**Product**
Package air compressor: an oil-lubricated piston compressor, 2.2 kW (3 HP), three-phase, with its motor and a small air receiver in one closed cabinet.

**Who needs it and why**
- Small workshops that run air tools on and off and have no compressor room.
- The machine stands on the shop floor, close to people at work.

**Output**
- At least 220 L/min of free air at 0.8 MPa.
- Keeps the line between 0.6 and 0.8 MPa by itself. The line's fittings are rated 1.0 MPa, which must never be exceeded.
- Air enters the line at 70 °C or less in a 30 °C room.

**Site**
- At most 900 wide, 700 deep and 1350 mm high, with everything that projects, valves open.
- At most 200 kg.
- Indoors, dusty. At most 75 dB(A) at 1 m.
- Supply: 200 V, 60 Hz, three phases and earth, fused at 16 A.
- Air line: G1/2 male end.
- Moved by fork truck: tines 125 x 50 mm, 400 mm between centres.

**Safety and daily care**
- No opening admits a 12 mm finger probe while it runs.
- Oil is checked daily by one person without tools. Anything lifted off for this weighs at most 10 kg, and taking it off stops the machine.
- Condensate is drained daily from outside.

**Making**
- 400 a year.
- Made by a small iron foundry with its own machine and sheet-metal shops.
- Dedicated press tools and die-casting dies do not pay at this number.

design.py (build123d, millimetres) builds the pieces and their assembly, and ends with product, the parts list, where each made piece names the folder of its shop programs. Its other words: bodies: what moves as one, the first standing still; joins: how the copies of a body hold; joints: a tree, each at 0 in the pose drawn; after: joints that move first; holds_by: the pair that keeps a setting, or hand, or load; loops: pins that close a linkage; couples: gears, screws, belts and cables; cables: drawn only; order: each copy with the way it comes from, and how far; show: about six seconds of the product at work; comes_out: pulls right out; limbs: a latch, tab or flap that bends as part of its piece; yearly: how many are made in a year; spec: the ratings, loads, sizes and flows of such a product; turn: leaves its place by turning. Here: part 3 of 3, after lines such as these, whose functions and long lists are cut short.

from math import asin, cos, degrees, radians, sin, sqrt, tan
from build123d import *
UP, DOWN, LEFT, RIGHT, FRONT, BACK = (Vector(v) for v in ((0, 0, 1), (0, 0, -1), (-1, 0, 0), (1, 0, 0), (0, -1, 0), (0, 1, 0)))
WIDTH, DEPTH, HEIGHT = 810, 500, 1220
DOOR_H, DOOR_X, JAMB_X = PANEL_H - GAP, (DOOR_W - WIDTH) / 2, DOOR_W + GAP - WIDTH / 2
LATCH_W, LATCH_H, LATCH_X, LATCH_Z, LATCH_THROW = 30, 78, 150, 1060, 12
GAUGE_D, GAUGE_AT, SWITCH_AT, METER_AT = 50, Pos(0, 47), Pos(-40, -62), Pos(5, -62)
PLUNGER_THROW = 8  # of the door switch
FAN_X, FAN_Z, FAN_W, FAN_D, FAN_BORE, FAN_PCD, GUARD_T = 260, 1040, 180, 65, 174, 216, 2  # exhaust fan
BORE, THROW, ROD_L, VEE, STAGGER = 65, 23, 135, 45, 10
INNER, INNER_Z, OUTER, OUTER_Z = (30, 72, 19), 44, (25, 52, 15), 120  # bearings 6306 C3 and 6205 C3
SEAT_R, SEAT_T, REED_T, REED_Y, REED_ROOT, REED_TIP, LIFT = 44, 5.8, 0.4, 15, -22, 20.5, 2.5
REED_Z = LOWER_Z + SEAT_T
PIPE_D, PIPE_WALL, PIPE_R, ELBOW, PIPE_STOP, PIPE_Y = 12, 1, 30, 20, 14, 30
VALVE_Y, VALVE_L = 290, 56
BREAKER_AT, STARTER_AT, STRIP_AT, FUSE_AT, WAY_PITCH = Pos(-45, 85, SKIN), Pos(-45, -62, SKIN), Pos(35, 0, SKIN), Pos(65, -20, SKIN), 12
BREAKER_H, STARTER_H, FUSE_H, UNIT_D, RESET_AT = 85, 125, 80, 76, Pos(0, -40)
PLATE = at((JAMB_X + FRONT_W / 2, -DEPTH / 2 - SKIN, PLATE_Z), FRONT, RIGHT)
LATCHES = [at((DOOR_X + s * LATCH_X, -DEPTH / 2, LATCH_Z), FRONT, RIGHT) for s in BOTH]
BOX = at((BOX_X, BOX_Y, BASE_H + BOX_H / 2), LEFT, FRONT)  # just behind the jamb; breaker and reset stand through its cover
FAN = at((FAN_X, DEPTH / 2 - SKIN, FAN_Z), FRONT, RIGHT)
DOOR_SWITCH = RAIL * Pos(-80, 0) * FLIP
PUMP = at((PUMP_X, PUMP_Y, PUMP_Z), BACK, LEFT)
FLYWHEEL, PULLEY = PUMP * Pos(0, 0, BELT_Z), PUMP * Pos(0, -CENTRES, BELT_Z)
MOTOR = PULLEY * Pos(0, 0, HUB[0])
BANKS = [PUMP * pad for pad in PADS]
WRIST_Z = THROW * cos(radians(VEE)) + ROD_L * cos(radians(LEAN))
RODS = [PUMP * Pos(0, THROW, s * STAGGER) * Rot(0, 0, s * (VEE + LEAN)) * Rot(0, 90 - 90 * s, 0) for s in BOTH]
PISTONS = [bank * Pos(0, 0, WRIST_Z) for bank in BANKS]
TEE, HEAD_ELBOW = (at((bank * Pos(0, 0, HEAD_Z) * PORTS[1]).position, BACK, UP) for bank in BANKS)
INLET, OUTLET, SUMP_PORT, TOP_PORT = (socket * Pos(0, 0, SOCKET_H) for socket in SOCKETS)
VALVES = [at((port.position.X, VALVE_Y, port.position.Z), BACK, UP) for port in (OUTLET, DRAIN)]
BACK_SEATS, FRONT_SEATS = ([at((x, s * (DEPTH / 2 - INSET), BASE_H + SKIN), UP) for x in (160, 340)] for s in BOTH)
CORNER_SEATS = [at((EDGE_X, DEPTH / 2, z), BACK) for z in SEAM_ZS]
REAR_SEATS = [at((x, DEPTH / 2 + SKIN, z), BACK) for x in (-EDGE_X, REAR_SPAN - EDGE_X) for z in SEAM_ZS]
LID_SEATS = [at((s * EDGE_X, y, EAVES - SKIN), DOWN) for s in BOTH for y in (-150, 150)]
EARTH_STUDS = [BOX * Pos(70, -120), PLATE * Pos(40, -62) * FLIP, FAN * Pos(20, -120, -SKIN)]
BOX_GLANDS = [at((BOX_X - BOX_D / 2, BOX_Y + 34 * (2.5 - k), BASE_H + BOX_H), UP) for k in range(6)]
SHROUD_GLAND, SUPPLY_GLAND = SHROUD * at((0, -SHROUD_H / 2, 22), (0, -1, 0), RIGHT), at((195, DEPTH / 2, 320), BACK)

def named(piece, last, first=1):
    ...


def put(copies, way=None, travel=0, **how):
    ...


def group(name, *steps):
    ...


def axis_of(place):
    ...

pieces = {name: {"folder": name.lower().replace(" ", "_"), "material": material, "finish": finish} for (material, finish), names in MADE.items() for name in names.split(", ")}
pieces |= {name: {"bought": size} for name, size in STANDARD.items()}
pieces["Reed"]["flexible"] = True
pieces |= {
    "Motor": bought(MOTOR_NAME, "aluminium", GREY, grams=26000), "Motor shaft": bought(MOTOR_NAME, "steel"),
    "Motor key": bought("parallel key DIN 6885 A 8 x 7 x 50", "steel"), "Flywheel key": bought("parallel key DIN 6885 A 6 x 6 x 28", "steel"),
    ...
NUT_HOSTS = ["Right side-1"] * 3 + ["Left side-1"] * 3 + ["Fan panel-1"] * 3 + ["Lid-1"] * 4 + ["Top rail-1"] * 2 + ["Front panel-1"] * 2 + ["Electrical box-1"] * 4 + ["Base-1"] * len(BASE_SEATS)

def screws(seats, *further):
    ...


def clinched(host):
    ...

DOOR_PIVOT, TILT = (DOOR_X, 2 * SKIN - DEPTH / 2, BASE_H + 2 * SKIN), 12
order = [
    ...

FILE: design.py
    put("@fan panel", BACK, 150), screws(CORNER_SEATS), screws(BACK_SEATS, UP * 560, FRONT * 400, UP * HEIGHT),
    put("Delivery pipe-1", FRONT, 20), put("Discharge hose-1", DOWN, 20),
    group("lid", put("Lid-1"), *clinched("Lid-1"), put("Lining-3", DOWN, 55)), put("@lid", UP, 20), screws(LID_SEATS[:2], LEFT * 400, BACK * DEPTH), screws(LID_SEATS[2:], RIGHT * 30, BACK * DEPTH),

    put("Rear panel-1", BACK, 30), screws(REAR_SEATS),
    *[put([f"Ball valve-{k}", f"Valve lever-{k}"], BACK, 15) for k in (1, 2)],
    group("door", put("Door-1"), put(["Lining-1", "Door buffer-1"], BACK, 25)), put("@door", UP, 30, turn={"at": DOOR_PIVOT, "axis": RIGHT, "angle": TILT}),
    *[put([f"Latch-{k}", f"Latch slide-{k}"], FRONT, 40, turn={"at": latch.position + UP * LATCH_H / 2, "axis": LEFT, "angle": 40}) for k, latch in enumerate(LATCHES, 1)],
]


def cable(d, finish, *stops):
    return {"d": d, "finish": finish, "through": [["cabinet", Vector(point), way] for point, way in stops]}


def spot(place, *xyz):
    return (place * Pos(*xyz)).position

def terminal(way, side):
    """A screw of the strip: side 1 takes what comes from outside, side -1 the box's own wires and the fan's 3, as a screw takes two."""
    return spot(BOX * STRIP_AT, side * 8, (5.5 - WAYS.index(way)) * WAY_PITCH, 17)


def pole(unit, y, phase):
    return spot(BOX * unit, 16 * (PHASES.index(phase) - 1), y, 42)


# Power: supply, breaker, starter, U V W, motor. All wires are 1.5 mm2 or more, so the breaker guards them all.
# Coil circuit: breaker, fuse, door switch, 1, start switch, 2, pressure switch, 3, overload contact and coil, 4, breaker. The lamp lies between 2 and 4, hour meter and fan between 3 and 4.
PHASES, EARTHS = ["U", "V", "W"], ["E1", "E2", "E3", "E4", "E5"]
WAYS = ["1", "2", "3", "4", *PHASES, *EARTHS]
CORES = dict(zip(WAYS, ["yellow plastic"] * 4 + ["red plastic", "white plastic", "black plastic"] + ["green plastic"] * 5))
SHEATHED = ["E5", "U V W E4", "2 3 E3", "3 4 E2", "1 2 3 4 E1", "1"]  # what each gland brings to the strip: supply, motor, pressure switch, fan, control plate, door switch
INNER_ENDS = [spot(gland, 0, 0, -14) for gland in BOX_GLANDS]

SPLIT, FAN_LEAD, LUGS = spot(SHROUD_GLAND, 0, 0, -14), spot(FAN, 60, -FAN_W / 2, FAN_D / 2), [spot(place, 0, 6, 2.5) for place in EARTH_STUDS]
RUNS = [[((150, -5, 530), LEFT), ((85, 30, 400), DOWN + BACK), ((100, 165, 320), BACK + RIGHT), (spot(SUPPLY_GLAND, 0, 0, -20), BACK), (spot(SUPPLY_GLAND, 0, 0, 35), BACK),
         ((150, 370, 120), DOWN), ((50, 420, 6), LEFT)],
        [((140, -45, 550), LEFT), ((55, 10, 440), DOWN + BACK), (spot(MOTOR, -135, 15, -120), LEFT)],
        [((245, -30, 610), UP + BACK), (spot(TOP_PORT, -47.5, 0, 70), BACK)],
        [((360, 0, 730), UP + BACK), (FAN_LEAD, UP)],
        [(spot(SHROUD_GLAND, 0, 0, 60), UP), (SPLIT, UP)],
        [((140, -185, 800), UP), ((130, -180, 1060), UP), ((40, -165, 1130), LEFT), (spot(DOOR_SWITCH, 0, 0, -30), FRONT)]]
cables = [
    *[cable(d, "black rubber", (end, UP), (end + UP * 50, UP), *run) for d, end, run in zip([11] * 5 + [7], INNER_ENDS, RUNS)],
    *[cable(3, CORES[way], (end, DOWN), (to + LEFT * 25 + UP * 12, DOWN), (to, RIGHT)) for end, ways in zip(INNER_ENDS, SHEATHED) for way in ways.split()
      for to in [terminal(way, -1 if (ways, way) == ("3 4 E2", "3") else 1)]],
    *[cable(3, CORES[way], (INNER_ENDS[0], DOWN), (pole(BREAKER_AT, BREAKER_H / 2, way), DOWN)) for way in PHASES],
    *[cable(3, CORES[way], (pole(BREAKER_AT, -BREAKER_H / 2, way), DOWN), (pole(STARTER_AT, STARTER_H / 2, way), DOWN)) for way in PHASES],
    *[cable(3, CORES[way], (pole(STARTER_AT, -STARTER_H / 2, way), DOWN), (spot(BOX * STARTER_AT, 45, -60, 42), UP), (terminal(way, -1), RIGHT)) for way in PHASES],
    cable(3, CORES["1"], (pole(BREAKER_AT, -BREAKER_H / 2, "U"), DOWN), (spot(BOX * BREAKER_AT, 40, -50, 60), FRONT), (spot(BOX * FUSE_AT, 0, FUSE_H / 2, 42), DOWN)),
    cable(3, CORES["1"], (spot(BOX * FUSE_AT, 0, -FUSE_H / 2, 42), DOWN), (spot(BOX * FUSE_AT, 28, -FUSE_H / 2, 42), UP), (INNER_ENDS[-1], UP)),
    cable(3, CORES["4"], (pole(BREAKER_AT, -BREAKER_H / 2, "V"), DOWN), (terminal("4", -1), RIGHT)),
    *[cable(3, CORES[way], (terminal(way, -1), LEFT), (spot(BOX * STARTER_AT, 27, y, 32), BACK)) for way, y in (("3", -35), ("4", 30))],
    *[cable(3, CORES[way], (terminal(way, -1), LEFT), (end, RIGHT)) for way, end in zip(EARTHS, [terminal(way, -1) for way in EARTHS[1:]] + LUGS[:1])],
    cable(3, CORES["E1"], (SPLIT, UP), (LUGS[1], UP)), cable(3, CORES["E2"], (FAN_LEAD, DOWN), (LUGS[2], DOWN)),
    *[cable(3, CORES["1"], (SPLIT, UP), (spot(PLATE * unit, x, 0, -depth), FRONT)) for unit, depth, tabs in ((SWITCH_AT, 24, (-8, 0, 8)), (METER_AT, 34, (-6, 6))) for x in tabs],
    cable(6, "blue plastic", (spot(TOP_PORT, 0, -15, ELBOW), RIGHT), ((325, 0, 760), UP), (spot(PLATE * GAUGE_AT, 0, 0, -42), FRONT)),
    cable(6, "copper", (spot(INLET, 0, 13.5, ELBOW), UP), (spot(TOP_PORT, 0, 30, 50), RIGHT)),
]

REED_SWING = round(degrees(asin(LIFT / (REED_TIP - REED_ROOT))), 1)
REEDS = [(f"{side} reed {k}", bank * Pos(REED_ROOT, s * REED_Y, REED_Z + REED_T / 2), s) for k, bank in enumerate(BANKS, 1) for side, s in (("inlet", 1), ("outlet", -1))]
product = {
    "name": "Package air compressor",
    "yearly": 400,
    "pieces": pieces,
    "bodies": {
        "cabinet": ["Base-1"],  # with the frame, which rocks on its mounts, and the cradle, which is locked on its jack screws
        "impeller": ["Fan impeller-1"],
        "rotor": ["Motor shaft-1", "Motor key-1", "Motor pulley-1", "Set screw-1"],
        "crank": ["Crankshaft-1", "Main bearing inner ring-1", "End bearing inner ring-1", "Shaft circlip-1", "Flywheel key-1", "Flywheel-1", "Flywheel washer-1", "Lock washer M8-1", "Flywheel screw-1"],
        **{f"rod {k}": [f"Connecting rod-{k}"] for k in (1, 2)},
        # Pins and rings float in their pistons, and are listed with them
        **{f"piston {k}": [f"Piston-{k}", f"Piston pin-{k}", f"Oil ring-{k}", *named("Pin circlip", 2 * k, 2 * k - 1), *named("Compression ring", 2 * k, 2 * k - 1)] for k in (1, 2)},
        "door": ["Door-1", "Lining-1", "Door buffer-1", "Latch-1", "Latch-2"],
        **{f"slide {k}": [f"Latch slide-{k}"] for k in (1, 2)},
        "outlet lever": ["Valve lever-1"], "drain lever": ["Valve lever-2"], "rocker": ["Start rocker-1"], "needle": ["Gauge needle-1"], "plunger": ["Door plunger-1"],
    },
    "joins": [
        *[[channel, "Base-1", "weld"] for channel in named("Fork channel", 2)],  # MAG; the studs are welded by capacitor discharge
        *[[post, plate, "weld"] for post in named("Frame post", 4) for plate in ("Frame foot-1", "Pump deck-1")],
        *[[piece, "Tank shell-1", "weld"] for piece in named("Tank end", 2) + named("Tank socket", 2) + named("Tank leg", 3)],
        *[[f"Tank socket-{k + 2}", f"Tank end-{k}", "weld"] for k in (1, 2)],  # each receiver is water tested at 12 bar before coating
        *[[f"Clinch nut-{k}", host, "press"] for k, host in enumerate(NUT_HOSTS, 1)],
        *[[f"Stud M6-{k}", host, "weld"] for k, host in enumerate(["Front panel-1"] * 3 + ["Electrical box-1", "Control plate-1", "Fan panel-1"], 1)],
        *[[f"Stud M4-{k}", "Control plate-1" if k < 7 else "Electrical box-1", "weld"] for k in range(1, 15)],
        ["Door pin-1", "Front panel-1", "weld"],
        *[[f"Lining-{k}", host, "glue"] for k, host in enumerate(("Door-1", "Right side-1", "Lid-1"), 1)], ["Door buffer-1", "Door-1", "glue"],
        *[[latch, "Door-1", "snap"] for latch in named("Latch", 2)],
        ["Gauge glass-1", "Gauge-1", "press"],  # it comes fixed under the gauge's bezel
        ["Start switch-1", "Control plate-1", "snap"], ["Hour meter-1", "Control plate-1", "snap"], ["Door switch-1", "Top rail-1", "snap"],
        *[[f"{bearing} bearing inner ring-1", "Crankshaft-1", "press"] for bearing in ("Main", "End")], ["Main bearing outer ring-1", "Bearing housing-1", "press"],
        ["Shaft seal-1", "Bearing housing-1", "press"], ["Shaft circlip-1", "Crankshaft-1", "snap"],
        *[[f"{piece}-{k}", f"Piston-{(k + 1) // 2}", "snap"] for piece in ("Pin circlip", "Compression ring") for k in range(1, 5)],
        *[[f"Oil ring-{k}", f"Piston-{k}", "snap"] for k in (1, 2)],
        *[[pipe, fitting, "crimp"] for pipe, ends in (("Cross pipe-1", ("Head elbow-1", "Head tee-1")), ("Discharge hose-1", ("Head tee-1", "Aftercooler-1")),
                                                     ("Delivery pipe-1", ("Aftercooler-1", "Check valve-1"))) for fitting in ends],  # olives, drawn tight by the fittings' nuts
    ],
    "joints": [
        {"name": "motor", "type": "hinge", "on": "cabinet", "moves": "rotor", "at": PULLEY.position, "axis": FRONT},
        {"name": "fan", "type": "hinge", "on": "cabinet", "moves": "impeller", "at": FAN.position, "axis": BACK},
        {"name": "crank", "type": "hinge", "on": "cabinet", "moves": "crank", "at": (PUMP * Pos(0, 0, INNER_Z)).position, "axis": FRONT},
        *[{"name": f"big end {k}", "type": "hinge", "on": "crank", "moves": f"rod {k}", "at": rod.position, "axis": FRONT} for k, rod in enumerate(RODS, 1)],
        *[{"name": f"stroke {k}", "type": "slide", "on": "cabinet", "moves": f"piston {k}", "at": place.position, "axis": axis_of(place),
           "range": [ROD_L - THROW - WRIST_Z, ROD_L + THROW - WRIST_Z]} for k, place in enumerate(PISTONS, 1)],
        {"name": "door", "type": "turn-slide", "on": "cabinet", "moves": "door", "at": DOOR_PIVOT, "axis": UP.rotate(Axis.X, TILT), "about": RIGHT, "comes_out": True,
         "range": {"turn": [0, TILT], "slide": [0, DOOR_H]}, "after": {"latch 1": LATCH_THROW, "latch 2": LATCH_THROW, "door.turn": TILT}, "holds_by": ["Latch slide-1", "Top rail-1"]},
        *[{"name": f"latch {k}", "type": "slide", "on": "door", "moves": f"slide {k}", "at": place.position, "axis": DOWN, "range": [0, LATCH_THROW],
           "holds_by": [f"Latch-{k}", f"Latch slide-{k}"]} for k, place in enumerate(LATCHES, 1)],
        *[{"name": name, "type": "hinge", "on": "cabinet", "moves": f"{name} lever", "at": place.position, "axis": DOWN, "range": [0, 90],
           "holds_by": [f"Ball valve-{k}", f"Valve lever-{k}"]} for k, (name, place) in enumerate(zip(("outlet", "drain"), VALVES), 1)],
        {"name": "start", "type": "hinge", "on": "cabinet", "moves": "rocker", "at": (PLATE * SWITCH_AT).position, "axis": UP, "range": [0, 13], "holds_by": ["Start switch-1", "Start rocker-1"]},
        {"name": "interlock", "type": "slide", "on": "cabinet", "moves": "plunger", "at": DOOR_SWITCH.position, "axis": FRONT, "range": [0, PLUNGER_THROW],
         "after": {"latch 1": LATCH_THROW, "latch 2": LATCH_THROW, "door.turn": TILT}, "holds_by": ["Door switch-1", "Door plunger-1"]},
        {"name": "pressure", "type": "hinge", "on": "cabinet", "moves": "needle", "at": (PLATE * GAUGE_AT).position, "axis": BACK, "range": [0, 270], "holds_by": "load"},
    ],
    "loops": [{"between": [f"rod {k}", f"piston {k}"], "at": place.position, "axis": FRONT} for k, place in enumerate(PISTONS, 1)],
    "couples": [{"follows": "crank", "drive": "motor", "between": ["Flywheel-1", "Motor pulley-1"], "belt": "Belt-1"}],
    "limbs": [{"name": name, "of": f"Reed-{k}", "box": [[REED_ROOT, -10, -1], [REED_TIP + 1, 10, 2]], "at": root.position, "axis": FRONT * s, "range": [0, REED_SWING]}
              for k, (name, root, s) in enumerate(REEDS, 1)],
    "cables": cables,
    "order": order,
    "spec": {
        "size": [WIDTH, None, HEIGHT], "grams": 155000, "volts": 200, "watts": 2200, "mates": [["Ball valve-1", "G1/2"], ["Ball valve-2", "G1/2"]],
        "loads": [{"in": "Tank shell-1", "bar": 9}, {"in": "Cylinder-1", "bar": 9}, {"in": "Delivery pipe-1", "bar": 9}, {"joint": "motor", "newton_metres": 12.2}],
        "flows": [{"of": "air", "bar": 8, "in": spot(TEE, 0, 0, -5), "out": spot(VALVES[0], 0, 0, VALVE_L / 2 - 3), "open": {"outlet": 90}, "shut": {"outlet": 0}, "bore": 8}],
    },
    "show": [{"move": {"start": 13}, "seconds": 0.3}, {"move": {"motor": 560, "fan": 1440, "pressure": 144}, "seconds": 1, "steady": True}, {"move": {"outlet": 90}, "seconds": 0.3},
             {"move": {"latch 1": LATCH_THROW, "latch 2": LATCH_THROW}, "seconds": 0.3}, {"move": {"door.turn": TILT, "interlock": PLUNGER_THROW}, "seconds": 0.5},
             {"move": {"door.slide": DOOR_H}, "seconds": 0.8}, {"move": {"motor": 2240}, "seconds": 3.3, "steady": True}],
}
